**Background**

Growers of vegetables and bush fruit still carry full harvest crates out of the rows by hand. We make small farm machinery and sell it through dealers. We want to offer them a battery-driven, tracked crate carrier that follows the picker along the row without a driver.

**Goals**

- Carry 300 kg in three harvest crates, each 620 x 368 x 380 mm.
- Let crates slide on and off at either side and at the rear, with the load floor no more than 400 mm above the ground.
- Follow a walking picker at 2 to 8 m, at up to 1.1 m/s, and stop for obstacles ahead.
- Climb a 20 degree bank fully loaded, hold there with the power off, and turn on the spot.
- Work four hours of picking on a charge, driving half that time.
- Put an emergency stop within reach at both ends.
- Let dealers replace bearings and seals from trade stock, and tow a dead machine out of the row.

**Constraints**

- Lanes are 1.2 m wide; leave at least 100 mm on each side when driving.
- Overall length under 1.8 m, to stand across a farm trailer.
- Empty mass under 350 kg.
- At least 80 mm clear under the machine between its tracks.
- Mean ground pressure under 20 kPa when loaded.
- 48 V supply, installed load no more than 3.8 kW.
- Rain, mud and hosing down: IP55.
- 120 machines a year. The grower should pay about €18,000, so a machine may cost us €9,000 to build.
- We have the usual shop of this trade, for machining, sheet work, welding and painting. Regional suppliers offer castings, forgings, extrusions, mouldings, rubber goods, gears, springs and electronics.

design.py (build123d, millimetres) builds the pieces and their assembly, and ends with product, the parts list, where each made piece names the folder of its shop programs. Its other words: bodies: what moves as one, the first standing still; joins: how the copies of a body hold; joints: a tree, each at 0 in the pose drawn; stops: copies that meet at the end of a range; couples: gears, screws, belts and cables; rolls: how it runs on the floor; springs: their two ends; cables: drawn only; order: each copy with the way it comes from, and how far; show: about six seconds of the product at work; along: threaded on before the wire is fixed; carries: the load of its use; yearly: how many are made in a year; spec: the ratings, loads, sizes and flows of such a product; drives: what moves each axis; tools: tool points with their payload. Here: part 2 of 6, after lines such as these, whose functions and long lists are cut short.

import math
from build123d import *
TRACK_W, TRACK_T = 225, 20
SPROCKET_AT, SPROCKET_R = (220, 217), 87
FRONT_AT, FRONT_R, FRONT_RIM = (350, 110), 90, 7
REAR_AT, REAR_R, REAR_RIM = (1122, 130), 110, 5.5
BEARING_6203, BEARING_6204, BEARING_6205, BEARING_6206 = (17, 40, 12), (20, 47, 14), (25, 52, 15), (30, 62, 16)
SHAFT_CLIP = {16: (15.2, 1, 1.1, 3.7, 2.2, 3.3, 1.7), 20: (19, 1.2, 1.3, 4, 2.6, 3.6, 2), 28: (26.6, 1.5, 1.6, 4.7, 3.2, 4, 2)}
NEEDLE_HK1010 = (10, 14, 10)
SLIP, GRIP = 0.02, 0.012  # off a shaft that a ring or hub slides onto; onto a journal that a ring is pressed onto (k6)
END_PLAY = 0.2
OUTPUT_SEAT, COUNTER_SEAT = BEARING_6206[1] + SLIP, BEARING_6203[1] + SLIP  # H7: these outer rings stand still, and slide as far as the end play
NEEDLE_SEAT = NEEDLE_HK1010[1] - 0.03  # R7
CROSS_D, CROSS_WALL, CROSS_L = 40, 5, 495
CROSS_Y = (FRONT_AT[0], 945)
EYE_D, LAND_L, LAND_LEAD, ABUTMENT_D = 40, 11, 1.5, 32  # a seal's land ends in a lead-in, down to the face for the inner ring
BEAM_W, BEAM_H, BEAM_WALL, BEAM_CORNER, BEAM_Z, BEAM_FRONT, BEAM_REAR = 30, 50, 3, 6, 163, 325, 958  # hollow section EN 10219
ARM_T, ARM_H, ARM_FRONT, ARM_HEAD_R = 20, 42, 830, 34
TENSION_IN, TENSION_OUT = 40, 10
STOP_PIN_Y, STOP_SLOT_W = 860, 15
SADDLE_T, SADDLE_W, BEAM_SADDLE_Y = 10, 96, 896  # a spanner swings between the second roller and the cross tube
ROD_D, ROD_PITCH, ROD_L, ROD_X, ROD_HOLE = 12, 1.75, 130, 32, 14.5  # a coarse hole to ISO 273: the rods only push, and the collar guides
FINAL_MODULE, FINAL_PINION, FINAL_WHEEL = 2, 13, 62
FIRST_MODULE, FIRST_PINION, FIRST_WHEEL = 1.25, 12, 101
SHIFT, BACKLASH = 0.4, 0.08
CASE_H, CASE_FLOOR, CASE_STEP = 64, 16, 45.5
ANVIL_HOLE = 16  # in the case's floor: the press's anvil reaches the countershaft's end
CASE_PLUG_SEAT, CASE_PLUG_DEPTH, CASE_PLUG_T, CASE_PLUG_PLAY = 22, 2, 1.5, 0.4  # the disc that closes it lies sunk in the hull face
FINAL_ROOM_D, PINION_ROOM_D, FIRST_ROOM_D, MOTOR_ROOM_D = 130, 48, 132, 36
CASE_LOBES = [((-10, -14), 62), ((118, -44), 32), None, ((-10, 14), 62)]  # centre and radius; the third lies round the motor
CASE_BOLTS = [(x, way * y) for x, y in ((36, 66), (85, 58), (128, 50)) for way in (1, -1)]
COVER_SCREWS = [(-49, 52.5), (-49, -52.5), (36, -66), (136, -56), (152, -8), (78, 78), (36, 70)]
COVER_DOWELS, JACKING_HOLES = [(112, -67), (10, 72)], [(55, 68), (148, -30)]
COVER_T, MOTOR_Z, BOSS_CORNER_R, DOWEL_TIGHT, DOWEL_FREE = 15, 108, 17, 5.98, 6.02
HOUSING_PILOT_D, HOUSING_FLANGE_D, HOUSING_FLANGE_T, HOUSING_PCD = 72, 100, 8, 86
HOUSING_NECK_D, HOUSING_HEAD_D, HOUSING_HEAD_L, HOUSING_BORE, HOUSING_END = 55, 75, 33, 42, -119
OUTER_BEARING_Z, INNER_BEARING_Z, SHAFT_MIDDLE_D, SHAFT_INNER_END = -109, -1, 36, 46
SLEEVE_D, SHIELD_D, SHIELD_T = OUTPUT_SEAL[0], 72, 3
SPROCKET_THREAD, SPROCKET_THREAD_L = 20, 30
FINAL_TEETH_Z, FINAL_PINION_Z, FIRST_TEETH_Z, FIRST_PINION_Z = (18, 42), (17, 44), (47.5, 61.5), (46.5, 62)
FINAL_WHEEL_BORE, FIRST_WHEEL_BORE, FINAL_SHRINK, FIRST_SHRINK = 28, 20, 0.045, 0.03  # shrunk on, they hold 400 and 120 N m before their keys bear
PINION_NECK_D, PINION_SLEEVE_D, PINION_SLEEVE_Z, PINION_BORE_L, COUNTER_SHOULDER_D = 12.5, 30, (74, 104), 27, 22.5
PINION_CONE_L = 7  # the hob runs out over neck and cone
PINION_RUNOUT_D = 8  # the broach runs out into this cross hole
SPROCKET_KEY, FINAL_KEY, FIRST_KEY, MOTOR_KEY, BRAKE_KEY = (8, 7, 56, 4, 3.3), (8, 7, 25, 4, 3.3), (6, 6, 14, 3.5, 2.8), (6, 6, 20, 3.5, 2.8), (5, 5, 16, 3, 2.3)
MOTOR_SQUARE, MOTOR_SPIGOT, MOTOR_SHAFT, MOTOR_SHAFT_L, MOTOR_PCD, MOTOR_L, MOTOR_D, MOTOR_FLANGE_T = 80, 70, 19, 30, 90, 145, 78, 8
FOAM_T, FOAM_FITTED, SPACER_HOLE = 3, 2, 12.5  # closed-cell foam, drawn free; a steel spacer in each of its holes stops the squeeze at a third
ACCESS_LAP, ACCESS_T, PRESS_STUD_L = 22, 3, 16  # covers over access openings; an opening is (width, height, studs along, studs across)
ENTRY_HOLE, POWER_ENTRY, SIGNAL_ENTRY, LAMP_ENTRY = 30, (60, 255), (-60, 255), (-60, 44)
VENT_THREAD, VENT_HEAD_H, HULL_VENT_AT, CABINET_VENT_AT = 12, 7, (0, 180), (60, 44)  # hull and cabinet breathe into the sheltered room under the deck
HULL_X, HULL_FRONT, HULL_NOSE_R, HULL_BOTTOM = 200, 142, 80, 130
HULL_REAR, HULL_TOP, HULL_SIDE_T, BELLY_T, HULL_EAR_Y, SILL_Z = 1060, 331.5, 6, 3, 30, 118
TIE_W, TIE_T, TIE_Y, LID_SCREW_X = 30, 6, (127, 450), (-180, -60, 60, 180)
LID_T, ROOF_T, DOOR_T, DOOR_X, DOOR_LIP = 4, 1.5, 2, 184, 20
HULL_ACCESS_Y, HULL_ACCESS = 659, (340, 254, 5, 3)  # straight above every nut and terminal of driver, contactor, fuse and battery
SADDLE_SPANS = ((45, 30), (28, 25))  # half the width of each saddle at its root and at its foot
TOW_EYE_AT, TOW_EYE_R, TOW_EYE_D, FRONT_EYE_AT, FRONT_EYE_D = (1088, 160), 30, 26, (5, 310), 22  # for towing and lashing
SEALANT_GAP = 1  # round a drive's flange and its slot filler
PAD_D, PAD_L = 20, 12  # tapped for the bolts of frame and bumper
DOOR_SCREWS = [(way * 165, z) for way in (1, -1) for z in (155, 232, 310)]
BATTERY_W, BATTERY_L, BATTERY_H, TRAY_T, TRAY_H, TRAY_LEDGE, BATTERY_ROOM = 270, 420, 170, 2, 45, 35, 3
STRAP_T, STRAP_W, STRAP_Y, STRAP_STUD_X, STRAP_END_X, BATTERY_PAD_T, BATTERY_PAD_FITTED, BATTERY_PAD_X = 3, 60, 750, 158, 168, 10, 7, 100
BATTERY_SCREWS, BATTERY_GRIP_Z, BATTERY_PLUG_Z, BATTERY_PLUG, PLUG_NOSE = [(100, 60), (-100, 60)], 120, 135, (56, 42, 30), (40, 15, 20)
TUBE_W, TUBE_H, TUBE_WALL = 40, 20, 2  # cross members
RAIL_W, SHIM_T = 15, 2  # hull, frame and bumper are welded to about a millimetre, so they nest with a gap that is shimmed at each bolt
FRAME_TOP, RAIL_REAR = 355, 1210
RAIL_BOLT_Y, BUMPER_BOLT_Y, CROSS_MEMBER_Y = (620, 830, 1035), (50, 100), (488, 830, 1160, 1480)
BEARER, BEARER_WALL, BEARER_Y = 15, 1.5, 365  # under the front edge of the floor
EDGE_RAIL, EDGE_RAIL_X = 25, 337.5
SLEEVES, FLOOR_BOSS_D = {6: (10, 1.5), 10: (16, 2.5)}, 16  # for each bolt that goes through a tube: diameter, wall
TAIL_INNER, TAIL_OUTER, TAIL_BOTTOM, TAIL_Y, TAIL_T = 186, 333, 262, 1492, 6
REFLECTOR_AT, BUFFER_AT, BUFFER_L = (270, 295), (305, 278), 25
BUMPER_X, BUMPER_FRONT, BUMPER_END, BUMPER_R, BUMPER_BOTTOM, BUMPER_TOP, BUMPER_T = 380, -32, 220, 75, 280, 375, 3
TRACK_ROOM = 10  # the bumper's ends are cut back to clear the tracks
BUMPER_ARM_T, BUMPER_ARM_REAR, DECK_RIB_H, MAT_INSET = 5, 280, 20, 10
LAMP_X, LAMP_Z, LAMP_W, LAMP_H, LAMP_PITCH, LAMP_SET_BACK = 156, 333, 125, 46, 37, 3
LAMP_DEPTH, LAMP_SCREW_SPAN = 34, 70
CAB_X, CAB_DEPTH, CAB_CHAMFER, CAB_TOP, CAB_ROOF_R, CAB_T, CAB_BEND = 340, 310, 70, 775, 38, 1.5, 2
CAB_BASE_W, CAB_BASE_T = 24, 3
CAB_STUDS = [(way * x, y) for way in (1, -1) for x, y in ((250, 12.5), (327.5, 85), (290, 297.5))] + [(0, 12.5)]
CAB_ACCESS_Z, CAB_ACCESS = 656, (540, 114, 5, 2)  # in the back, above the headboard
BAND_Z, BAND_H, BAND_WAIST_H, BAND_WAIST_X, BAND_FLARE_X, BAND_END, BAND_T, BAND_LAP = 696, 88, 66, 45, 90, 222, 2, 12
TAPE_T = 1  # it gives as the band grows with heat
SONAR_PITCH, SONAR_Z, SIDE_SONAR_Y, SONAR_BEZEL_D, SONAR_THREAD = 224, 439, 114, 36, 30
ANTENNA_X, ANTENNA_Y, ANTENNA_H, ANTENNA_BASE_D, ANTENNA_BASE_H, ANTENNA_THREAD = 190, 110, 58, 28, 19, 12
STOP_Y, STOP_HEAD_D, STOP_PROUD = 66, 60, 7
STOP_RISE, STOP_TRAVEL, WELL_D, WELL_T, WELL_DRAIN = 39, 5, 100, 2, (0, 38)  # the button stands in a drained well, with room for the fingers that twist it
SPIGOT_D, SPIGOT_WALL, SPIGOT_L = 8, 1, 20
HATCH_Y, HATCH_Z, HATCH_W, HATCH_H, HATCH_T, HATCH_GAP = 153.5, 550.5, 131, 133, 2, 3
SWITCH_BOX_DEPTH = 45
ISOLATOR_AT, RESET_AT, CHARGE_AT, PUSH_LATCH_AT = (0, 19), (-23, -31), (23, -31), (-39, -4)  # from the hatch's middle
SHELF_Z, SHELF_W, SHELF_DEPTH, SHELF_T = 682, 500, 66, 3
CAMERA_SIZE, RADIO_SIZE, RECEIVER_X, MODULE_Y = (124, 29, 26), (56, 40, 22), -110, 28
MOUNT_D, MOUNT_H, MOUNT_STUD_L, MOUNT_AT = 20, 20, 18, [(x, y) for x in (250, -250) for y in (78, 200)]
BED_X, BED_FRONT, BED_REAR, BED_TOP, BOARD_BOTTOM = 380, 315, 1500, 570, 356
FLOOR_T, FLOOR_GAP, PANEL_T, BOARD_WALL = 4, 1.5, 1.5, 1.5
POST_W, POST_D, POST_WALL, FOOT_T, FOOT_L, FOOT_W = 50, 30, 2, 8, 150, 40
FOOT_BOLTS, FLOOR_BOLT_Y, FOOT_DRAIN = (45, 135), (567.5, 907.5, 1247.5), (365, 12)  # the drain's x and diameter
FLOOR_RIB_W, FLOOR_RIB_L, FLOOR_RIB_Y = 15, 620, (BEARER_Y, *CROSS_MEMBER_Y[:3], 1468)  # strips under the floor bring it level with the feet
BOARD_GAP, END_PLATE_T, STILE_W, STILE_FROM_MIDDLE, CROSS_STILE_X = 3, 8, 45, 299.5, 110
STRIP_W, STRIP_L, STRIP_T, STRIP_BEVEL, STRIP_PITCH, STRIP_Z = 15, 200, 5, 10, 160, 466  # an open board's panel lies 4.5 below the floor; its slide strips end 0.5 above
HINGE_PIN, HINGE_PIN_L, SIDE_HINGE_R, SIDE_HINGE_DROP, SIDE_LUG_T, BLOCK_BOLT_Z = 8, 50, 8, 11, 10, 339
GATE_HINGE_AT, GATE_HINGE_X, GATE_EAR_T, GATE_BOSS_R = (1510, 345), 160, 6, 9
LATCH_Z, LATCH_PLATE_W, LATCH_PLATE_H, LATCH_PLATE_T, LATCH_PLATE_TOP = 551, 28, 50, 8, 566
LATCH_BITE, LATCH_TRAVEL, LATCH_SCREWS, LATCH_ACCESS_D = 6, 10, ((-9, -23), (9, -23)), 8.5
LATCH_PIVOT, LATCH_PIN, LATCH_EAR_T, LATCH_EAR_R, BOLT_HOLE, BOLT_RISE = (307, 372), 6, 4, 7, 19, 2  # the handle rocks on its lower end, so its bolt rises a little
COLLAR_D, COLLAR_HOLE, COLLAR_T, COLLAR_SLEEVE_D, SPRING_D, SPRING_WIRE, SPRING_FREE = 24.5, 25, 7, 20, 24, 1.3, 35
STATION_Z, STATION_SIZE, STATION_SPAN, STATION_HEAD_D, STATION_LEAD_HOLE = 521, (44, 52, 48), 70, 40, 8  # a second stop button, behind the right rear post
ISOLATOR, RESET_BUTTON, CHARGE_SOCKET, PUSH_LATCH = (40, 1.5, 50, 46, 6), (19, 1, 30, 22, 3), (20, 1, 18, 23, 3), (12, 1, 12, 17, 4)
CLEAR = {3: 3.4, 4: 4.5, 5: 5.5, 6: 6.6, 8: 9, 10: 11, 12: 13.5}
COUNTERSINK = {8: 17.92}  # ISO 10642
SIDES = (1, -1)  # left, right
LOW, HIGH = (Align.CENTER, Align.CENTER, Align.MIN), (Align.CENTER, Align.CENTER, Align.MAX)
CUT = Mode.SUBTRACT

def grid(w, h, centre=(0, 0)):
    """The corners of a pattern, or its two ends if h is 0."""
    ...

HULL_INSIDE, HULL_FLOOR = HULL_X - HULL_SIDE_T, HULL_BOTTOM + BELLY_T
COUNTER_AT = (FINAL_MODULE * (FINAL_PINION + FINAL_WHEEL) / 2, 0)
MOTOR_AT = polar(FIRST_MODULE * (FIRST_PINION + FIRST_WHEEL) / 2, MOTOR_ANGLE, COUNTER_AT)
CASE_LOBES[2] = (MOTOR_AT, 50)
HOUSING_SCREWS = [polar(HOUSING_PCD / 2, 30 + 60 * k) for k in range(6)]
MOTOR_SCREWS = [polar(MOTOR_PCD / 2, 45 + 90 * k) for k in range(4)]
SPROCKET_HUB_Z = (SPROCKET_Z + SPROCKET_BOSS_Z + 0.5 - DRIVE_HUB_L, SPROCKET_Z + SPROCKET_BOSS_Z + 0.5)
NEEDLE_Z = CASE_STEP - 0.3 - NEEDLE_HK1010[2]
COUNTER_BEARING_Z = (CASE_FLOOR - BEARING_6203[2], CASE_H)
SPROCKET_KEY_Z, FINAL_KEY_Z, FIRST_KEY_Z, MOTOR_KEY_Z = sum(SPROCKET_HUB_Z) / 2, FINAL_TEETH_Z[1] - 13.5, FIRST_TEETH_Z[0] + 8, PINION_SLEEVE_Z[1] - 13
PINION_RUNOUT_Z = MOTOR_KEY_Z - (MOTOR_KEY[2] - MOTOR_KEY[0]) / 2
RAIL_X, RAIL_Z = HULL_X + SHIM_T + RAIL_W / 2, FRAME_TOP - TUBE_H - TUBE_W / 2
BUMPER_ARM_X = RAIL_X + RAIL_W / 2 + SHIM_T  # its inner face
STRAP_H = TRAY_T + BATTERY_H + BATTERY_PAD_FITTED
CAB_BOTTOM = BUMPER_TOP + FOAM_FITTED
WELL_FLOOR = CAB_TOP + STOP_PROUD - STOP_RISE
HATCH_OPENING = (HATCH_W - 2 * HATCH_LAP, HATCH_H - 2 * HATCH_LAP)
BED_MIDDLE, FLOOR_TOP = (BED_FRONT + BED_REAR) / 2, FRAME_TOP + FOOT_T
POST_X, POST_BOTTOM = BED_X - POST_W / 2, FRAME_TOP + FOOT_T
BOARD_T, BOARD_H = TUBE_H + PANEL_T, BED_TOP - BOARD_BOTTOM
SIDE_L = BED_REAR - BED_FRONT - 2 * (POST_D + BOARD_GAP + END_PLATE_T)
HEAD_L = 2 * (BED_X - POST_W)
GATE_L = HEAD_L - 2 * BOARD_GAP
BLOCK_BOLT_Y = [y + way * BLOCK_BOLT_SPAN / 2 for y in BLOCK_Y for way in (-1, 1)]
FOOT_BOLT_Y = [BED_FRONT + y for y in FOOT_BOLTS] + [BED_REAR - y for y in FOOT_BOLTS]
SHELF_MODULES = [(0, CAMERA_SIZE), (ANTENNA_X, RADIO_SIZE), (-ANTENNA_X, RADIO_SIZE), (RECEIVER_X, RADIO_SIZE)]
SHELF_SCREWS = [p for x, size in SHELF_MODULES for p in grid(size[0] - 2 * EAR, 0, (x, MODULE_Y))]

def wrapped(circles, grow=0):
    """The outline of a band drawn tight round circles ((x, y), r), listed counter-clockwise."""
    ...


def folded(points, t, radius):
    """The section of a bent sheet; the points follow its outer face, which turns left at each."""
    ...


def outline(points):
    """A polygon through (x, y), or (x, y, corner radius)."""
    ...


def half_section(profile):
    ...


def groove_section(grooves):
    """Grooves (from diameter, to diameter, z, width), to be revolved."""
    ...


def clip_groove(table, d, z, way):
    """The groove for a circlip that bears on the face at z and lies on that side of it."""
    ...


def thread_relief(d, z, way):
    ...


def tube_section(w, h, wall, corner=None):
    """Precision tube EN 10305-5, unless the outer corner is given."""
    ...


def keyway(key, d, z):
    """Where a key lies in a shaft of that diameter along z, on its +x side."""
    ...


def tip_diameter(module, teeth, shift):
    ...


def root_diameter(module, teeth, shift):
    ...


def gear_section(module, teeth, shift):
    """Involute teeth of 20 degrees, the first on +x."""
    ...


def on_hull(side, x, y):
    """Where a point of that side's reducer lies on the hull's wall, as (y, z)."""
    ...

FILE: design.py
def make_tension_arm():
    top, bottom, neck = BEAM_Z + ARM_H / 2, BEAM_Z - ARM_H / 2, REAR_AT[0] - ARM_HEAD_R
    with BuildPart() as arm:
        with BuildSketch():
            add(outline([(ARM_FRONT, bottom, 5), (neck - 40, bottom, 40), (neck, REAR_AT[1] - 15), (REAR_AT[0] + ARM_HEAD_R, REAR_AT[1]), (REAR_AT[0] + ARM_HEAD_R, top, 45), (ARM_FRONT, top, 5)]))
            with Locations(REAR_AT):
                Circle(ARM_HEAD_R)
            with Locations(REAR_AT):
                Circle(EYE_D / 2 + 0.1, mode=CUT)
            with Locations((STOP_PIN_Y + (TENSION_IN - TENSION_OUT) / 2, BEAM_Z)):
                SlotOverall(TENSION_IN + TENSION_OUT + HINGE_PIN, STOP_SLOT_W, mode=CUT)
        extrude(amount=ARM_T / 2, both=True)
    return arm.part


def saddle(w, h, hole):
    """A lug that sits astride a bar w by h, with a hole for a tension rod on each side."""
    with BuildPart() as lug:
        with BuildSketch():
            add(outline([(-SADDLE_W / 2, -16, 8), (SADDLE_W / 2, -16, 8), (SADDLE_W / 2, 16, 10), (w / 2, h / 2 + 12, 10), (-w / 2, h / 2 + 12, 10), (-SADDLE_W / 2, 16, 10)]))
            with Locations((0, h / 2)):
                Rectangle(w + 0.2, h, align=(Align.CENTER, Align.MAX), mode=CUT)
            with Locations(*grid(2 * ROD_X, 0)):
                Circle(hole / 2, mode=CUT)
        extrude(amount=SADDLE_T / 2, both=True)
    return lug.part


def make_beam_lug():
    return saddle(BEAM_W, BEAM_H, ROD_HOLE)


def make_arm_lug():
    return saddle(ARM_T, ARM_H, ROD_D)


# ================================================================ reducers
def make_gear_case():
    with BuildPart() as case:
        extrude(wrapped(CASE_LOBES), CASE_H)
        for at, d, floor in (((0, 0), FINAL_ROOM_D, CASE_FLOOR), (COUNTER_AT, FIRST_ROOM_D, CASE_STEP), (MOTOR_AT, MOTOR_ROOM_D, CASE_STEP), (COUNTER_AT, PINION_ROOM_D, CASE_FLOOR),
                             ((0, 0), HOUSING_PILOT_D, 0), (COUNTER_AT, COUNTER_SEAT, COUNTER_BEARING_Z[0]), (COUNTER_AT, BEARING_6203[1] - 10, COUNTER_BEARING_Z[0] - 1), (MOTOR_AT, NEEDLE_SEAT, NEEDLE_Z - 1)):
            with Locations((*at, floor)):
                Cylinder(d / 2, CASE_H, align=LOW, mode=CUT)
        with Locations(COUNTER_AT):
            Cylinder(ANVIL_HOLE / 2, CASE_FLOOR, align=LOW, mode=CUT)
            Cylinder(CASE_PLUG_SEAT / 2, CASE_PLUG_DEPTH, align=LOW, mode=CUT)
        with Locations(*HOUSING_SCREWS):
            Cylinder(3, CASE_FLOOR, align=LOW, mode=CUT)
        with Locations(*CASE_BOLTS):
            Cylinder(4, 20, align=LOW, mode=CUT)
        with Locations(*[(*p, CASE_H) for p in COVER_SCREWS]):
            Hole(3, 16)
        with Locations(*[(*p, CASE_H) for p in COVER_DOWELS]):
            Hole(DOWEL_TIGHT / 2, 10)
    return case.part


def make_case_plug():
    """Bonded over the anvil's hole with oil-proof silicone, it keeps the grease in; the hull's wall lies behind it"""
    with BuildPart() as disc:
        Cylinder((CASE_PLUG_SEAT - CASE_PLUG_PLAY) / 2, CASE_PLUG_T, align=LOW)
    return disc.part


def make_gear_cover():
    """z is 0 on the case; the boss carries the motor."""
    top, seat = MOTOR_Z - CASE_H, BEARING_6203[2] + END_PLAY
    with BuildPart() as cover:
        extrude(wrapped(CASE_LOBES), COVER_T)
        with BuildSketch():
            with Locations(MOTOR_AT):
                RectangleRounded(MOTOR_SQUARE, MOTOR_SQUARE, BOSS_CORNER_R)
        extrude(amount=top)
        with Locations(COUNTER_AT):
            Cylinder(COUNTER_SEAT / 2, seat, align=LOW, mode=CUT)
            Cylinder(BEARING_6203[1] / 2 - 5, seat + 0.6, align=LOW, mode=CUT)
        with Locations((*MOTOR_AT, top)):
            CounterBoreHole(MOTOR_ROOM_D / 2, MOTOR_SPIGOT / 2, 4)
            with Locations(*MOTOR_SCREWS):
                Hole(3, 16)
        with Locations(*[(*p, COVER_T) for p in COVER_SCREWS]):
            Hole(CLEAR[6] / 2, COVER_T)
            Hole(5.5, 7)
        for d, places in ((DOWEL_FREE, COVER_DOWELS), (6, JACKING_HOLES)):
            with Locations(*places):
                Cylinder(d / 2, COVER_T, align=LOW, mode=CUT)
    return cover.part


HOUSING_OUTSIDE = [(HOUSING_HEAD_D, HOUSING_END, 1), (HOUSING_HEAD_D, HOUSING_END + HOUSING_HEAD_L), (HOUSING_NECK_D, HOUSING_END + HOUSING_HEAD_L), (HOUSING_NECK_D, -HOUSING_FLANGE_T - 5),
                   (HOUSING_NECK_D + 10, -HOUSING_FLANGE_T), (HOUSING_FLANGE_D, -HOUSING_FLANGE_T), (HOUSING_FLANGE_D, 0), (HOUSING_PILOT_D - SLIP, 0), (HOUSING_PILOT_D - SLIP, CASE_FLOOR, 1)]
HOUSING_INSIDE = [(OUTPUT_SEAT, CASE_FLOOR, 1), (OUTPUT_SEAT, INNER_BEARING_Z - END_PLAY), (HOUSING_BORE, INNER_BEARING_Z - END_PLAY),
                  (HOUSING_BORE, OUTER_BEARING_Z + BEARING_6206[2]), (OUTPUT_SEAT, OUTER_BEARING_Z + BEARING_6206[2]), (OUTPUT_SEAT, HOUSING_END, 1)]


def make_axle_housing():
    with BuildPart() as housing:
        revolve(half_section(HOUSING_OUTSIDE + HOUSING_INSIDE), Axis.Z)
        with Locations(*HOUSING_SCREWS):
            Hole(CLEAR[6] / 2, HOUSING_FLANGE_T)
    return housing.part


SHAFT_THREAD_Z, JOURNAL_D, FINAL_HUB_Z = SPROCKET_HUB_Z[0] + 0.5, BEARING_6206[0] + GRIP, INNER_BEARING_Z + BEARING_6206[2]
FINAL_SEAT_D, FIRST_SEAT_D = FINAL_WHEEL_BORE + FINAL_SHRINK, FIRST_WHEEL_BORE + FIRST_SHRINK
OUTPUT_SHAFT = [(0, SHAFT_THREAD_Z - SPROCKET_THREAD_L), (SPROCKET_THREAD, SHAFT_THREAD_Z - SPROCKET_THREAD_L, 1.2), (SPROCKET_THREAD, SHAFT_THREAD_Z), (BEARING_6206[0] - SLIP, SHAFT_THREAD_Z, 0.5),
                (BEARING_6206[0] - SLIP, OUTER_BEARING_Z), (JOURNAL_D, OUTER_BEARING_Z + 1), (JOURNAL_D, OUTER_BEARING_Z + BEARING_6206[2]), (SHAFT_MIDDLE_D, OUTER_BEARING_Z + BEARING_6206[2], 0.5),
                (SHAFT_MIDDLE_D, INNER_BEARING_Z, 0.5), (JOURNAL_D, INNER_BEARING_Z), (JOURNAL_D, FINAL_HUB_Z - 0.5, 0.5), (FINAL_SEAT_D, FINAL_HUB_Z - 0.5),
                (FINAL_SEAT_D, SHAFT_INNER_END, 0.6), (0, SHAFT_INNER_END)]
OUTPUT_SHAFT_GROOVES = [thread_relief(SPROCKET_THREAD, SHAFT_THREAD_Z, -1), clip_groove(SHAFT_CLIP, FINAL_WHEEL_BORE, FINAL_TEETH_Z[1], 1)]
OUTPUT_KEYS = [(SPROCKET_KEY, BEARING_6206[0], SPROCKET_KEY_Z), (FINAL_KEY, FINAL_WHEEL_BORE, FINAL_KEY_Z)]


def make_output_shaft():
    with BuildPart() as shaft:
        revolve(half_section(OUTPUT_SHAFT), Axis.Z)
        revolve(groove_section(OUTPUT_SHAFT_GROOVES), Axis.Z, mode=CUT)
        for key, d, z in OUTPUT_KEYS:
            with BuildSketch(keyway(key, d, z)):
                SlotOverall(key[2], key[0])
            extrude(amount=key[1], mode=CUT)
    return shaft.part


SEAL_SLEEVE = [(BEARING_6206[0] + 0.05, SPROCKET_HUB_Z[1], 0.5), (SHIELD_D, SPROCKET_HUB_Z[1], 0.5), (SHIELD_D, SPROCKET_HUB_Z[1] + SHIELD_T, 0.5), (SLEEVE_D, SPROCKET_HUB_Z[1] + SHIELD_T),
               (SLEEVE_D, OUTER_BEARING_Z, 1), (BEARING_6206[0] + 0.05, OUTER_BEARING_Z, 0.5)]


def make_seal_sleeve():
    """The shaft seal runs on it; its flange is the mud shield."""
    with BuildPart() as sleeve:
        revolve(half_section(SEAL_SLEEVE), Axis.Z)
    return sleeve.part


FINAL_GEAR, FIRST_GEAR = (FINAL_MODULE, FINAL_WHEEL, -SHIFT), (FIRST_MODULE, FIRST_WHEEL, -SHIFT)
COUNTER_GEAR, MOTOR_GEAR = (FINAL_MODULE, FINAL_PINION, SHIFT), (FIRST_MODULE, FIRST_PINION, SHIFT)
FINAL_BLANK = [(FINAL_WHEEL_BORE, FINAL_HUB_Z, 0.6), (40, FINAL_HUB_Z, 0.5), (40, FINAL_TEETH_Z[0]), (tip_diameter(*FINAL_GEAR), FINAL_TEETH_Z[0]), (tip_diameter(*FINAL_GEAR), FINAL_TEETH_Z[1]), (FINAL_WHEEL_BORE, FINAL_TEETH_Z[1], 0.3)]
FIRST_BLANK = [(FIRST_WHEEL_BORE, FIRST_TEETH_Z[0], 0.4), (tip_diameter(*FIRST_GEAR), FIRST_TEETH_Z[0]), (tip_diameter(*FIRST_GEAR), FIRST_TEETH_Z[1]), (28, FIRST_TEETH_Z[1]), (28, CASE_H - 0.6),
               (24, CASE_H - 0.6), (24, CASE_H), (FIRST_WHEEL_BORE, CASE_H, 0.3)]
FINAL_HOLES, FIRST_HOLES = (38, 22), (38, 25)  # radius and diameter of six holes that lighten a wheel


def gear_wheel(blank, gear, key, holes):
    bore, low, high = blank[0][0], min(p[1] for p in blank), max(p[1] for p in blank)
    with BuildPart() as wheel:
        revolve(half_section([(d + 2 * (d > 100), *rest) for d, *rest in blank]), Axis.Z)
        extrude(Plane.XY.offset(low) * gear_section(*gear), high - low, dir=(0, 0, 1), mode=Mode.INTERSECT)
        with Locations((0, 0, low)):
            Box(bore / 2 + key[4], key[0], high - low, align=(Align.MIN, Align.CENTER, Align.MIN), mode=CUT)
            with PolarLocations(holes[0], 6, 30):
                Cylinder(holes[1] / 2, high - low, align=LOW, mode=CUT)
    return wheel.part


def make_output_gear():
    return gear_wheel(FINAL_BLANK, FINAL_GEAR, FINAL_KEY, FINAL_HOLES)


def make_first_gear():
    return gear_wheel(FIRST_BLANK, FIRST_GEAR, FIRST_KEY, FIRST_HOLES)


def countershaft_profile(blank=()):
    """Its shoulders lie under the roots of the teeth, so the hob runs out over them."""
    d, shoulder, end = BEARING_6203[0] + GRIP, COUNTER_SHOULDER_D, COUNTER_BEARING_Z[1] + BEARING_6203[2]
    return [(0, COUNTER_BEARING_Z[0]), (d, COUNTER_BEARING_Z[0], 0.6), (d, CASE_FLOOR), (shoulder, CASE_FLOOR), *blank,
            (shoulder, FIRST_TEETH_Z[0]), (FIRST_SEAT_D, FIRST_TEETH_Z[0]), (FIRST_SEAT_D, CASE_H - 0.3, 0.4), (d, CASE_H - 0.3), (d, end, 0.6), (0, end)]


def make_countershaft():
    with BuildPart() as shaft:
        revolve(half_section(countershaft_profile()), Axis.Z)
        extrude(Plane.XY.offset(FINAL_PINION_Z[0]) * gear_section(*COUNTER_GEAR), FINAL_PINION_Z[1] - FINAL_PINION_Z[0], dir=(0, 0, 1))
        with BuildSketch(keyway(FIRST_KEY, FIRST_WHEEL_BORE, FIRST_KEY_Z)):
            SlotOverall(FIRST_KEY[2], FIRST_KEY[0])
        extrude(amount=FIRST_KEY[1], mode=CUT)
    return shaft.part


SPIGOT_RACE_D = NEEDLE_HK1010[0] - 0.01  # h6


def motor_pinion_profile(teeth_d):
    return [(0, NEEDLE_Z), (SPIGOT_RACE_D, NEEDLE_Z, 0.8), (SPIGOT_RACE_D, FIRST_PINION_Z[0]), (teeth_d, FIRST_PINION_Z[0]), (teeth_d, FIRST_PINION_Z[1]), (PINION_NECK_D, FIRST_PINION_Z[1]),
            (PINION_NECK_D, PINION_SLEEVE_Z[0]), (tip_diameter(*MOTOR_GEAR), PINION_SLEEVE_Z[0]), (PINION_SLEEVE_D, PINION_SLEEVE_Z[0] + PINION_CONE_L), (PINION_SLEEVE_D, PINION_SLEEVE_Z[1], 0.5), (MOTOR_SHAFT, PINION_SLEEVE_Z[1], 0.6),
            (MOTOR_SHAFT, PINION_SLEEVE_Z[1] - PINION_BORE_L), (0, PINION_SLEEVE_Z[1] - PINION_BORE_L)]


def make_motor_pinion():
    """A sleeve on the motor's shaft, with a keyway that closes over the key, and a set screw opposite. Its tip runs in a needle bearing of the case, which takes four fifths of the tooth force."""
    with BuildPart() as pinion:
        revolve(half_section(motor_pinion_profile(root_diameter(*MOTOR_GEAR) - 0.1)), Axis.Z)
        extrude(Plane.XY.offset(FIRST_PINION_Z[0]) * gear_section(*MOTOR_GEAR), FIRST_PINION_Z[1] - FIRST_PINION_Z[0], dir=(0, 0, 1))
        with Locations((0, 0, PINION_RUNOUT_Z)):
            Box(MOTOR_SHAFT / 2 + MOTOR_KEY[4], MOTOR_KEY[0], PINION_SLEEVE_Z[1] - PINION_RUNOUT_Z, align=(Align.MIN, Align.CENTER, Align.MIN), mode=CUT)
        with Locations(Location((0, 0, PINION_RUNOUT_Z), (0, 90, 0))):
            Cylinder(PINION_RUNOUT_D / 2, PINION_SLEEVE_D, align=LOW, mode=CUT)
        with Locations(Location((0, 0, MOTOR_KEY_Z), (0, 90, 0))):
            Cylinder(2.5, PINION_SLEEVE_D, align=HIGH, mode=CUT)
    return pinion.part


# ================================================================ hull
def drive_slot():
    """Open at the top"""
    w = HOUSING_FLANGE_D + 2 * SEALANT_GAP
    with BuildSketch() as sketch:
        with Locations(SPROCKET_AT):
            Circle(w / 2)
            Rectangle(w, HULL_TOP - SPROCKET_AT[1], align=(Align.CENTER, Align.MIN))
    return sketch.sketch


def make_hull_side():
    """Drawn in (y, z). A drive drops into the slot; the saddles rest on the cross tubes."""
    axis_z, eye_y, eye_z = FRONT_AT[1], TOW_EYE_AT[0] + TOW_EYE_R, TOW_EYE_AT[1] + TOW_EYE_R
    saddles = [p for y, (root, foot) in zip(CROSS_Y, SADDLE_SPANS) for p in ((y - root, HULL_BOTTOM), (y - foot, axis_z + 3), (y + foot, axis_z + 3), (y + root, HULL_BOTTOM))]
    eye = [(eye_y, HULL_BOTTOM, TOW_EYE_R - 1), (eye_y, eye_z, TOW_EYE_R - 1), (HULL_REAR, eye_z, 15)]
    with BuildPart() as side:
        with BuildSketch():
            add(outline([(HULL_EAR_Y, HULL_TOP, 3), (HULL_EAR_Y, RAIL_Z - TUBE_W / 2, 6), (HULL_FRONT, RAIL_Z - TUBE_W / 2, 10), (HULL_FRONT, HULL_BOTTOM, HULL_NOSE_R), *saddles, *eye, (HULL_REAR, HULL_TOP)]))
            add(drive_slot(), mode=CUT)
            with Locations(TOW_EYE_AT):
                Circle(TOW_EYE_D / 2, mode=CUT)
            with Locations(*[(y, axis_z) for y in CROSS_Y]):
                Circle(CROSS_D / 2, mode=CUT)
            with Locations(*[on_hull(1, *p) for p in CASE_BOLTS]):
                Circle(CLEAR[8] / 2, mode=CUT)
            with Locations(*[(y, RAIL_Z) for y in RAIL_BOLT_Y + BUMPER_BOLT_Y]):
                Circle(CLEAR[10] / 2, mode=CUT)
        extrude(amount=HULL_SIDE_T / 2, both=True)
    return side.part


def tapped_boss(d, outside, length):
    with BuildPart() as boss:
        Cylinder(outside / 2, length)
        Hole(d / 2)
    return boss.part


def make_bolt_pad():
    return tapped_boss(10, PAD_D, PAD_L)


def filler_outline():
    low = SPROCKET_AT[1] + 22
    with BuildSketch() as sketch:
        add(outline([(SPROCKET_AT[0] + way * HOUSING_FLANGE_D / 2, z) for way, z in ((-1, low), (1, low), (1, HULL_TOP), (-1, HULL_TOP))]))
        with Locations(SPROCKET_AT):
            Circle(HOUSING_FLANGE_D / 2 + SEALANT_GAP, mode=CUT)
    return sketch.sketch


def make_slot_filler():
    """Closes the slot above a drive"""
    with BuildPart() as filler:
        with BuildSketch():
            add(filler_outline())
            with Locations(on_hull(-1, *CASE_BOLTS[0])):
                Circle(CLEAR[8] / 2, mode=CUT)
        extrude(amount=HULL_SIDE_T / 2, both=True)
    return filler.part


def make_slot_sealant():
    """Gunned into what is left of the slot, and cut to take the drive out"""
    with BuildPart() as bead:
        with BuildSketch():
            add(drive_slot())
            add(filler_outline(), mode=CUT)
            with Locations(SPROCKET_AT):
                Circle(HOUSING_FLANGE_D / 2, mode=CUT)
        extrude(amount=HULL_SIDE_T / 2, both=True)
    return bead.part


def make_hull_belly():
    with BuildPart() as belly:
        section = folded([(HULL_FRONT, HULL_TOP), (HULL_FRONT, HULL_BOTTOM), (HULL_REAR - HULL_SIDE_T, HULL_BOTTOM)], BELLY_T, HULL_NOSE_R - BELLY_T)
        extrude(Plane.YZ * section, HULL_INSIDE, both=True)
    return belly.part

def make_hull_tie():
    with BuildPart() as tie:
        Box(2 * HULL_INSIDE, TIE_W, TIE_T, align=HIGH)
        with Locations(*[(x, 0) for x in LID_SCREW_X]):
            Hole(3)
    return tie.part


def battery_opening():
    x, top = BATTERY_W / 2 + BATTERY_ROOM, HULL_FLOOR + TRAY_T + BATTERY_H + BATTERY_ROOM
    return outline([(-x, HULL_FLOOR, 2), (x, HULL_FLOOR, 2), (x, top, 3), (-x, top, 3)])


def make_bulkhead():
    """Drawn in (x, z)."""
    with BuildPart() as bulkhead:
        with BuildSketch():
            add(outline([(-HULL_INSIDE, SILL_Z, 4), (HULL_INSIDE, SILL_Z, 4), (HULL_INSIDE, HULL_TOP), (-HULL_INSIDE, HULL_TOP)]))
            add(battery_opening(), mode=CUT)
            with Locations(*DOOR_SCREWS):
                Circle(3, mode=CUT)
        extrude(amount=HULL_SIDE_T, dir=(0, 0, 1))
    return bulkhead.part


def make_battery_door():
    """The battery's rear end is screwed to it."""
    with BuildPart() as door:
        section = folded([(DOOR_LIP, HULL_TOP), (0, HULL_TOP), (0, SILL_Z), (DOOR_LIP, SILL_Z)], DOOR_T, DOOR_T)
        extrude(Plane.YZ * section, DOOR_X, both=True)
        with BuildSketch(Plane.XZ):
            with Locations(*DOOR_SCREWS):
                Circle(CLEAR[6] / 2)
            with Locations(*[(x, HULL_FLOOR + TRAY_T + z) for x, z in BATTERY_SCREWS]):
                Circle(CLEAR[8] / 2)
        extrude(amount=-DOOR_T, mode=CUT)
    return door.part


def make_door_gasket():
    with BuildPart() as gasket:
        with BuildSketch():
            with Locations((0, (SILL_Z + HULL_TOP) / 2)):
                RectangleRounded(2 * DOOR_X, HULL_TOP - SILL_Z - 4 * DOOR_T, 4)
            add(battery_opening(), mode=CUT)
            with Locations(*DOOR_SCREWS):
                Circle(SPACER_HOLE / 2, mode=CUT)
        extrude(amount=FOAM_T, dir=(0, 0, 1))
    return gasket.part


TRAY_X = BATTERY_W / 2 + BATTERY_ROOM + TRAY_T


def make_battery_tray():
    """y is 0 at the battery's front end"""
    length = BATTERY_L - HULL_SIDE_T - 4
    with BuildPart() as tray:
        sides = folded([(-TRAY_X, TRAY_H), (-TRAY_X, 0), (TRAY_X, 0), (TRAY_X, TRAY_H)], TRAY_T, TRAY_T)
        extrude(Plane.XZ * sides, length, dir=(0, 1, 0))
        with BuildSketch():
            with Locations((0, length / 2)):
                RectangleRounded(BATTERY_W - 2 * TRAY_LEDGE, length - 2 * TRAY_LEDGE, 20)
        extrude(amount=TRAY_T, mode=CUT)
    return tray.part


def make_battery_pad():
    """Under the strap."""
    with BuildPart() as pad:
        with BuildSketch():
            RectangleRounded(STRAP_W, STRAP_W, 3)
        extrude(amount=BATTERY_PAD_T)
    return pad.part


def make_battery_strap():
    """Its feet are bolted down on the hull's floor"""
    t, x = STRAP_T, TRAY_X + 1
    inner, outer = [(STRAP_END_X, 0), (x, 0, 2 * t), (x, STRAP_H, t)], [(STRAP_END_X, t), (x + t, t, t), (x + t, STRAP_H + t, 2 * t)]
    inner, outer = (half + [(-a, *rest) for a, *rest in half[::-1]] for half in (inner, outer))
    with BuildPart() as strap:
        extrude(Plane.XZ * outline(inner + outer[::-1]), STRAP_W / 2, both=True)
        with Locations(*grid(2 * STRAP_STUD_X, 0)):
            Hole(4)
    return strap.part


LID_Y, LID_SPAN = sum(TIE_Y) / 2, TIE_Y[1] - TIE_Y[0]
LID_SCREWS = [(x, y) for y in TIE_Y for x in LID_SCREW_X]


def lid_outline(hole):
    with BuildSketch() as sketch:
        with Locations((0, LID_Y)):
            RectangleRounded(2 * HULL_X - 2, LID_SPAN + TIE_W, 3)
        with Locations(*LID_SCREWS):
            Circle(hole / 2, mode=CUT)
    return sketch.sketch


def make_hull_lid():
    """Over the drives"""
    with BuildPart() as lid:
        extrude(lid_outline(CLEAR[6]), LID_T)
        with Locations(POWER_ENTRY, SIGNAL_ENTRY):
            Hole(ENTRY_HOLE / 2)
        with Locations(HULL_VENT_AT):
            Hole(VENT_THREAD / 2 + 0.25)
    return lid.part


def make_lid_gasket():
    with BuildPart() as gasket:
        extrude(lid_outline(SPACER_HOLE), FOAM_T)
        with BuildSketch():
            with Locations((0, LID_Y)):
                RectangleRounded(2 * HULL_INSIDE - 8, LID_SPAN - TIE_W, 8)
        extrude(amount=FOAM_T, mode=CUT)
    return gasket.part


def access_studs(access):
    """Evenly round an opening, in the middle of the cover's lap."""
    w, h, along, across = access
    return [((w + ACCESS_LAP) * (i / (along - 1) - 0.5), (h + ACCESS_LAP) * (j / (across - 1) - 0.5)) for i in range(along) for j in range(across) if i in (0, along - 1) or j in (0, across - 1)]


def access_holes(access):
    """The opening and the holes that its studs are pressed into."""
    with BuildSketch() as sketch:
        RectangleRounded(*access[:2], 10)
        with Locations(*access_studs(access)):
            Circle(3)
    return sketch.sketch


def access_sheet(access, t, hole, window=False):
    with BuildPart() as sheet:
        with BuildSketch():
            RectangleRounded(access[0] + 2 * ACCESS_LAP, access[1] + 2 * ACCESS_LAP, ACCESS_LAP / 2)
            if window:
                RectangleRounded(*access[:2], 10, mode=CUT)
            with Locations(*access_studs(access)):
                Circle(hole / 2, mode=CUT)
        extrude(amount=t)
    return sheet.part


def make_hull_roof():
    """Welded in from the rear tie to the bulkhead."""
    front, rear = TIE_Y[1] + TIE_W / 2, HULL_REAR - HULL_SIDE_T
    with BuildPart() as roof:
        with BuildSketch():
            with Locations((0, (front + rear) / 2 - HULL_ACCESS_Y)):
                Rectangle(2 * HULL_INSIDE, rear - front)
            add(access_holes(HULL_ACCESS), mode=CUT)
        extrude(amount=-ROOF_T)
    return roof.part


def make_hull_cover():
    """Reached by lifting out the bed's floor, with the side boards open"""
    return access_sheet(HULL_ACCESS, ACCESS_T, CLEAR[6])


def make_hull_cover_gasket():
    return access_sheet(HULL_ACCESS, FOAM_T, SPACER_HOLE, window=True)


# ================================================================ green frame and bumper
def make_frame_rail():
    with BuildPart() as rail:
        extrude(tube_section(RAIL_W, TUBE_W, TUBE_WALL), RAIL_REAR - HULL_EAR_Y)
        with Locations(*[Location((0, 0, y - HULL_EAR_Y), (0, 90, 0)) for y in RAIL_BOLT_Y + BUMPER_BOLT_Y]):
            Hole(SLEEVES[10][0] / 2)
    return rail.part


def sleeve(bolt, length):
    """Welded through both walls of a tube and dressed flush, so that the bolt can't crush it"""
    d, wall = SLEEVES[bolt]
    with BuildPart() as tube:
        Cylinder(d / 2, length)
        Hole(d / 2 - wall)
    return tube.part


def make_rail_sleeve():
    return sleeve(10, RAIL_W)


def make_floor_boss():
    """Welded through the edge rail."""
    return tapped_boss(8, FLOOR_BOSS_D, EDGE_RAIL)


def make_block_sleeve():
    return sleeve(6, EDGE_RAIL)


def make_cross_member():
    with BuildPart() as member:
        extrude(tube_section(TUBE_W, TUBE_H, TUBE_WALL), EDGE_RAIL_X - EDGE_RAIL / 2, both=True)
    return member.part


def make_floor_bearer():
    with BuildPart() as bearer:
        extrude(tube_section(BEARER, BEARER, BEARER_WALL), EDGE_RAIL_X - EDGE_RAIL / 2, both=True)
    return bearer.part


def make_edge_rail():
    """z is 0 at the bed's front, and -y is up."""
    with BuildPart() as rail:
        extrude(tube_section(EDGE_RAIL, EDGE_RAIL, TUBE_WALL), BED_REAR - BED_FRONT)
        with Locations(*[Location((0, FRAME_TOP - EDGE_RAIL / 2 - BLOCK_BOLT_Z, y - BED_FRONT), (0, 90, 0)) for y in BLOCK_BOLT_Y]):
            Hole(SLEEVES[6][0] / 2)
        with Locations(*[Location((0, 0, y - BED_FRONT), (90, 0, 0)) for y in (*FOOT_BOLT_Y, *FLOOR_BOLT_Y)]):
            Hole(FLOOR_BOSS_D / 2)
    return rail.part


def make_tail_plate():
    top, notch = FRAME_TOP - TUBE_H, EDGE_RAIL_X - EDGE_RAIL / 2 - 1
    with BuildPart() as plate:
        with BuildSketch():
            add(outline([(TAIL_INNER, TAIL_BOTTOM, 6), (TAIL_OUTER, TAIL_BOTTOM, 6), (TAIL_OUTER, FRAME_TOP - EDGE_RAIL), (notch, FRAME_TOP - EDGE_RAIL), (notch, top), (TAIL_INNER, top)]))
            with Locations(BUFFER_AT):
                Circle(3, mode=CUT)
        extrude(amount=TAIL_T / 2, both=True)
    return plate.part


def make_gate_ear():
    """Drawn in (y, z)"""
    with BuildPart() as ear:
        with BuildSketch():
            with Locations(GATE_HINGE_AT):
                Circle(GATE_BOSS_R - 1)
                Rectangle(GATE_HINGE_AT[0] - BED_REAR, 2 * GATE_BOSS_R - 2, align=(Align.MAX, Align.CENTER))
                Circle(HINGE_PIN / 2, mode=CUT)
        extrude(amount=GATE_EAR_T / 2, both=True)
    return ear.part


def make_bumper():
    plan = folded([(-BUMPER_X, BUMPER_END), (-BUMPER_X, BUMPER_FRONT), (BUMPER_X, BUMPER_FRONT), (BUMPER_X, BUMPER_END)], BUMPER_T, BUMPER_R - BUMPER_T)
    with BuildPart() as bumper:
        extrude(Plane.XY.offset(BUMPER_BOTTOM) * plan, BUMPER_TOP - BUMPER_BOTTOM, dir=(0, 0, 1))
        with BuildSketch(Plane.XZ):
            with Locations(*grid(2 * LAMP_X, 0, (0, LAMP_Z))):
                SlotOverall(LAMP_W, LAMP_H)
        extrude(amount=-BUMPER_FRONT, mode=CUT)
        with BuildSketch(Plane.YZ):
            with Locations(SPROCKET_AT):
                Circle(SPROCKET_R + TRACK_T + TRACK_ROOM)
        extrude(amount=BUMPER_X, both=True, mode=CUT)
    return bumper.part


def deck_outline(inset, hole):
    x, front, r = BUMPER_X - inset, BUMPER_FRONT + inset, BUMPER_R - inset
    with BuildSketch() as sketch:
        add(outline([(-x, front, r), (x, front, r), (x, BUMPER_END), (CAB_X, BUMPER_END, 5), (CAB_X, CAB_DEPTH, 3), (-CAB_X, CAB_DEPTH, 3), (-CAB_X, BUMPER_END, 5), (-x, BUMPER_END)]))
        with Locations(*CAB_STUDS):
            Circle(hole / 2, mode=CUT)
    return sketch.sketch


def make_deck():
    with BuildPart() as deck:
        extrude(deck_outline(BUMPER_T, CLEAR[6]), BUMPER_T, dir=(0, 0, -1))
        with Locations(POWER_ENTRY, SIGNAL_ENTRY, LAMP_ENTRY):
            Hole(ENTRY_HOLE / 2)
        with Locations(CABINET_VENT_AT):
            Hole(VENT_THREAD / 2 + 0.25)
        with Locations(*MOUNT_AT):
            Hole(CLEAR[6] / 2)
    return deck.part


def make_deck_rib():
    """Between the bumper's arms."""
    with BuildPart() as rib:
        Box(2 * BUMPER_ARM_X, DECK_RIB_H, BUMPER_T, align=(Align.CENTER, Align.MAX, Align.MIN))
    return rib.part


def cabinet_plan(inset=0):
    """The cabinet's outline from above, that far inside its outer face."""
    x, corner = CAB_X - inset, CAB_CHAMFER + inset * math.tan(math.pi / 8)
    return [(-x, CAB_DEPTH), (-x, corner), (corner - CAB_X, inset), (CAB_X - corner, inset), (x, corner), (x, CAB_DEPTH)]


def cabinet_inside(inset, rear, r):
    a, *corners, b = cabinet_plan(inset)
    return outline([(a[0], CAB_DEPTH - rear), *[(*p, r) for p in corners], (b[0], CAB_DEPTH - rear)])


def make_deck_mat():
    """The black rim on the bumper; it seals under the cabinet."""
    with BuildPart() as mat:
        extrude(deck_outline(MAT_INSET, SPACER_HOLE), FOAM_T, dir=(0, 0, 1))
        extrude(cabinet_inside(CAB_BASE_W, CAB_BASE_W, 10), FOAM_T, dir=(0, 0, 1), mode=CUT)
    return mat.part


def make_bumper_arm():
    """Drawn in (y, z)"""
    front, top, low = BUMPER_FRONT + BUMPER_T, BUMPER_TOP - BUMPER_T, BUMPER_BOTTOM + 8
    with BuildPart() as arm:
        with BuildSketch():
            add(outline([(front, low), (BUMPER_BOLT_Y[1] + 18, low, 10), (HULL_FRONT + 8, top - 32, 20), (BUMPER_ARM_REAR, top - DECK_RIB_H, 5), (BUMPER_ARM_REAR, top), (front, top)]))
            with Locations(*[(y, RAIL_Z) for y in BUMPER_BOLT_Y]):
                Circle(CLEAR[10] / 2, mode=CUT)
            with Locations(FRONT_EYE_AT):
                Circle(FRONT_EYE_D / 2, mode=CUT)
        extrude(amount=BUMPER_ARM_T / 2, both=True)
    return arm.part


def make_lamp_plate():
    """Hangs from the deck behind a lamp"""
    with BuildPart() as plate:
        with BuildSketch():
            w, top = LAMP_SCREW_SPAN / 2 + 14, BUMPER_TOP - BUMPER_T - LAMP_Z
            add(outline([(-w, -18, 6), (w, -18, 6), (w, top), (-w, top)]))
            with Locations(*grid(LAMP_SCREW_SPAN, 0)):
                Circle(CLEAR[6] / 2, mode=CUT)
            Circle(7, mode=CUT)
        extrude(amount=BUMPER_T)
    return plate.part


# ================================================================ cabinet
def band_outline(shrink=0):
    """The sensor band as seen from the front, about its middle."""
    half = [(CAB_X + 10, BAND_H / 2 - shrink), (BAND_FLARE_X, BAND_H / 2 - shrink), (BAND_WAIST_X, BAND_WAIST_H / 2 - shrink)]
    upper = half + [(-x, z) for x, z in half[::-1]]
    return Plane(origin=(0, -2, BAND_Z), x_dir=(1, 0, 0), z_dir=(0, -1, 0)) * outline(upper + [(x, -z) for x, z in upper[::-1]])


def band_plan(inset, end):
    a, *corners, b = cabinet_plan(inset)
    return [(a[0], end), *corners, (b[0], end)]


def make_cabinet_brow():
    """The strip above the band; it is bent by itself, welded in and ground flush"""
    with BuildPart() as brow:
        extrude(Plane.XY.offset(BAND_Z) * folded(band_plan(0, BAND_END), CAB_T, CAB_BEND), CAB_TOP - BAND_Z, dir=(0, 0, 1))
        extrude(band_outline(), BAND_END + 3, dir=(0, 1, 0), mode=CUT)
    return brow.part


def make_cabinet_shell():
    with BuildPart() as shell:
        extrude(Plane.XY.offset(CAB_BOTTOM) * folded(cabinet_plan(), CAB_T, CAB_BEND), CAB_TOP - CAB_BOTTOM, dir=(0, 0, 1))
        extrude(Plane.YZ * outline([(-1, 0), (CAB_DEPTH, 0), (CAB_DEPTH, CAB_TOP, CAB_ROOF_R), (BAND_END, CAB_TOP), (BAND_END, BAND_Z), (-1, BAND_Z)]), CAB_X + 1, both=True, mode=Mode.INTERSECT)
        extrude(band_outline(), BAND_END + 2, dir=(0, 1, 0), mode=CUT)
        with BuildSketch(Plane.XZ):
            with Locations(*[(k * SONAR_PITCH, SONAR_Z) for k in (-1, 0, 1)]):
                Circle(SONAR_THREAD / 2 + 0.25)
        extrude(amount=-CAB_T, mode=CUT)
        with BuildSketch(Plane.YZ):
            with Locations((SIDE_SONAR_Y, SONAR_Z)):
                Circle(SONAR_THREAD / 2 + 0.25)
        extrude(amount=CAB_X, both=True, mode=CUT)
        with BuildSketch(Plane.YZ):
            with Locations((HATCH_Y, HATCH_Z)):
                RectangleRounded(*HATCH_OPENING, 3)
        extrude(amount=CAB_X, mode=CUT)
    return shell.part


def make_cabinet_roof():
    """Roof and back in one, let into the shell."""
    section = folded([(CAB_DEPTH, CAB_BOTTOM), (CAB_DEPTH, CAB_TOP), (0, CAB_TOP)], CAB_T, CAB_ROOF_R - CAB_T)
    with BuildPart() as roof:
        extrude(Plane.YZ * section, CAB_X, both=True)
        extrude(cabinet_inside(CAB_T, -1, CAB_BEND + 1), CAB_TOP + 1, dir=(0, 0, 1), mode=Mode.INTERSECT)
        with Locations(*[(side * ANTENNA_X, ANTENNA_Y, CAB_TOP) for side in SIDES]):
            Hole(ANTENNA_THREAD / 2 + 0.25, CAB_T)
        with Locations((0, STOP_Y, CAB_TOP)):
            Hole(WELL_D / 2 - WELL_T, CAB_T)
        with BuildSketch(Plane.XZ.offset(-CAB_DEPTH)):
            with Locations((0, CAB_ACCESS_Z)):
                add(access_holes(CAB_ACCESS))
        extrude(amount=CAB_T, mode=CUT)
    return roof.part


def make_cabinet_cover():
    """Plugs, fuse and nuts are reached through its opening, and the electronics plate comes out there"""
    return access_sheet(CAB_ACCESS, ACCESS_T, CLEAR[6])


def make_cabinet_cover_gasket():
    return access_sheet(CAB_ACCESS, FOAM_T, SPACER_HOLE, window=True)


def make_cabinet_base():
    """A rim inside the cabinet's foot, for the studs that pass through the deck"""
    with BuildPart() as base:
        with BuildSketch():
            add(cabinet_inside(CAB_T, CAB_T, CAB_BEND + 1))
            add(cabinet_inside(CAB_BASE_W, CAB_BASE_W, 10), mode=CUT)
            with Locations(*CAB_STUDS):
                Circle(3, mode=CUT)
        extrude(amount=CAB_BASE_T, dir=(0, 0, 1))
    return base.part


def make_sensor_window():
    """The black band: tinted sheet that passes infrared and radio."""
    with BuildPart() as band:
        extrude(Plane.XY.offset(BAND_Z) * folded(band_plan(CAB_T - TAPE_T - BAND_T, BAND_END - 1), BAND_T, CAB_BEND + CAB_T + TAPE_T), BAND_H / 2, both=True)
        extrude(band_outline(0.5), BAND_END + 2, dir=(0, 1, 0), mode=Mode.INTERSECT)
    return band.part


def make_window_tape():
    """Laid round the band's rim"""
    with BuildPart() as tape:
        extrude(Plane.XY.offset(BAND_Z) * folded(band_plan(CAB_T - TAPE_T, BAND_END - 1), TAPE_T, CAB_BEND + CAB_T), BAND_H / 2, both=True)
        extrude(band_outline(0.5), BAND_END + 2, dir=(0, 1, 0), mode=Mode.INTERSECT)
        extrude(band_outline(0.5 + BAND_LAP), BAND_END + 1 - BAND_LAP, dir=(0, 1, 0), mode=CUT)
    return tape.part


def make_band_backing():
    """The band is taped to it."""
    with BuildPart() as backing:
        extrude(Plane.XY.offset(BAND_Z) * folded(band_plan(CAB_T, BAND_END + BAND_LAP), CAB_T, CAB_BEND), BAND_H / 2 + BAND_LAP, both=True)
        with BuildSketch(Plane.XZ):
            for x, size in SHELF_MODULES:
                with Locations((x, SHELF_Z + 3)):
                    RectangleRounded(size[0], CAMERA_SIZE[2] + 4, 4, align=(Align.CENTER, Align.MIN))
        extrude(amount=-2 * CAB_T, mode=CUT)
    return backing.part


def make_camera_shelf():
    with BuildPart() as shelf:
        with BuildSketch():
            front, rear = 2 * CAB_T, 2 * CAB_T + SHELF_DEPTH
            add(outline([(-SHELF_W / 2, front), (SHELF_W / 2, front), (SHELF_W / 2, rear, 10), (-SHELF_W / 2, rear, 10)]))
            with Locations(*SHELF_SCREWS):
                Circle(CLEAR[4] / 2, mode=CUT)
        extrude(amount=SHELF_T, dir=(0, 0, -1))
    return shelf.part


def make_stop_well():
    with BuildPart() as well:
        Cylinder(WELL_D / 2, CAB_TOP - CAB_T - WELL_FLOOR, align=LOW)
        Hole(WELL_D / 2 - WELL_T)
    return well.part


def make_well_floor():
    with BuildPart() as floor:
        Cylinder(WELL_D / 2, WELL_T, align=HIGH)
        Hole(22.3 / 2)  # the standard 22 mm panel hole
        with Locations(WELL_DRAIN):
            Hole(SPIGOT_D / 2)
    return floor.part


def make_drain_spigot():
    with BuildPart() as spigot:
        Cylinder(SPIGOT_D / 2, SPIGOT_L, align=HIGH)
        Hole(SPIGOT_D / 2 - SPIGOT_WALL)
    return spigot.part


def make_switch_box():
    """A tray behind the hatch, welded tight at its corners."""
    (w, h), bend = (size / 2 + CAB_T for size in HATCH_OPENING), CAB_T + CAB_BEND
    with BuildPart() as box:
        Box(2 * (w - bend), 2 * (h - bend), CAB_T, align=LOW)
        for plane, across, along in ((Plane.XZ, w, h), (Plane.YZ, h, w)):
            section = folded([(-across, SWITCH_BOX_DEPTH), (-across, 0), (across, 0), (across, SWITCH_BOX_DEPTH)], CAB_T, CAB_BEND)
            extrude(plane * section, along - bend - 0.5, both=True)
            with BuildSketch(plane):
                with Locations(*grid(2 * across - CAB_T, 0, (0, SWITCH_BOX_DEPTH))):
                    Rectangle(CAB_T, SWITCH_BOX_DEPTH - bend - 0.5, align=(Align.CENTER, Align.MAX))
            extrude(amount=along - CAB_T - 0.2, both=True)
        for at, d in ((ISOLATOR_AT, ISOLATOR[0] + 0.5), (RESET_AT, RESET_BUTTON[0] + 0.3), (CHARGE_AT, CHARGE_SOCKET[0] + 0.3), (PUSH_LATCH_AT, PUSH_LATCH[0] + 0.3)):
            with Locations(at):
                Cylinder(d / 2, CAB_T, align=LOW, mode=CUT)
    return box.part


def make_hatch():
    """A splash flap over sealed switches; the gap behind it lets it be pressed, which frees the push latch."""
    with BuildPart() as hatch:
        with BuildSketch():
            RectangleRounded(HATCH_W, HATCH_H, 2)
        extrude(amount=HATCH_T)
    return hatch.part


# ================================================================ bed
FLOOR_X, RUNNER_L = BED_X - BOARD_T - FLOOR_GAP - FOOT_W, BED_REAR - BED_FRONT - 2 * (FOOT_L + FLOOR_GAP)


def make_bed_floor():
    """Floor, runners, feet and screws lie level, so crates slide off."""
    with BuildPart() as floor:
        with BuildSketch():
            RectangleRounded(2 * FLOOR_X, BED_REAR - BED_FRONT - 2 * (BOARD_T + FLOOR_GAP), 3)
        extrude(amount=-FLOOR_T)
    return floor.part


def make_floor_runner():
    """Welded along the floor's edge, between the feet."""
    with BuildPart() as runner:
        with Locations((FLOOR_X, 0)):
            Box(FOOT_W, RUNNER_L, FOOT_T, align=(Align.MIN, Align.CENTER, Align.MAX))
        with Locations(*[(EDGE_RAIL_X, y - BED_MIDDLE) for y in FLOOR_BOLT_Y]):
            CounterSinkHole(CLEAR[8] / 2, COUNTERSINK[8] / 2, counter_sink_angle=90)
    return runner.part


def make_floor_rib():
    """Between floor and cross member"""
    with BuildPart() as rib:
        Box(FLOOR_RIB_L, FLOOR_RIB_W, FOOT_T - FLOOR_T, align=LOW)
    return rib.part


def make_post_foot():
    """x as in the product, y from the bed's end, z 0 on top; a side board shuts against its edge."""
    post, edge, rail = BED_X - POST_W, BED_X - BOARD_T, BOARD_T + FLOOR_GAP
    with BuildPart() as foot:
        with BuildSketch():
            add(outline([(post, 0), (BED_X, 0), (BED_X, POST_D), (edge, POST_D), (edge, FOOT_L, 3), (edge - FOOT_W, FOOT_L, 3), (edge - FOOT_W, rail), (post, rail)]))
            with Locations((FOOT_DRAIN[0], POST_D / 2)):
                Circle(FOOT_DRAIN[1] / 2, mode=CUT)
        extrude(amount=FOOT_T, dir=(0, 0, -1))
        with Locations(*[(EDGE_RAIL_X, y) for y in FOOT_BOLTS]):
            CounterSinkHole(CLEAR[8] / 2, COUNTERSINK[8] / 2, counter_sink_angle=90)
    return foot.part


def make_mirrored_foot():
    with BuildPart() as foot:
        add(make_post_foot())
        mirror(about=Plane.YZ, mode=Mode.REPLACE)
    return foot.part


def make_rear_post():
    with BuildPart() as post:
        extrude(tube_section(POST_W, POST_D, POST_WALL), BED_TOP - POST_WALL - POST_BOTTOM)
    return post.part


def make_stop_post():
    """The right rear post; the lead of the second stop button runs down inside it."""
    with BuildPart() as post:
        add(make_rear_post())
        with Locations(Location((0, 0, STATION_Z - POST_BOTTOM), (90, 0, 0))):
            Cylinder(STATION_LEAD_HOLE / 2, POST_D, align=HIGH, mode=CUT)
    return post.part


def make_front_post():
    """Houses a latch: its spring goes in through the front wall, and its screws through the rear one."""
    with BuildPart() as post:
        add(make_rear_post())
        with Locations(Location((0, 0, LATCH_Z - POST_BOTTOM), (90, 0, 0))):
            with Locations((0, BOLT_RISE / 2)):
                Cylinder(BOLT_HOLE / 2, POST_D, align=HIGH, mode=CUT)
            Cylinder(COLLAR_HOLE / 2, POST_D, align=LOW, mode=CUT)
            with Locations(*LATCH_SCREWS):
                Hole(CLEAR[4] / 2)
                Cylinder(LATCH_ACCESS_D / 2, POST_D, align=HIGH, mode=CUT)
    return post.part


def make_post_cap():
    with BuildPart() as cap:
        with BuildSketch():
            RectangleRounded(POST_W, POST_D, 1.5 * POST_WALL)
        extrude(amount=-POST_WALL)
    return cap.part


def board_rail(length):
    with BuildPart() as rail:
        extrude(tube_section(TUBE_H, TUBE_W, BOARD_WALL), length / 2, both=True)
    return rail.part


def make_side_rail():
    return board_rail(SIDE_L)


def make_headboard_rail():
    return board_rail(HEAD_L)


def make_tailgate_rail():
    return board_rail(GATE_L)


def make_stile():
    with BuildPart() as stile:
        extrude(tube_section(STILE_W, TUBE_H, BOARD_WALL), BOARD_H - 2 * TUBE_W)
    return stile.part


def board_panel(length):
    with BuildPart() as panel:
        Box(length, BOARD_H - 2, PANEL_T, align=HIGH)
    return panel.part


def make_side_panel():
    return board_panel(SIDE_L)


def make_end_panel():
    """For the headboard and the tailgate."""
    return board_panel(GATE_L)


def make_slide_strip():
    """On a side board's panel; a crate rides up its bevels from either end. x runs along it, and y into the bed."""
    half = STRIP_L / 2
    with BuildPart() as strip:
        extrude(outline([(-half, 0), (half, 0), (half - STRIP_BEVEL, STRIP_T), (STRIP_BEVEL - half, STRIP_T)]), STRIP_W / 2, both=True)
    return strip.part
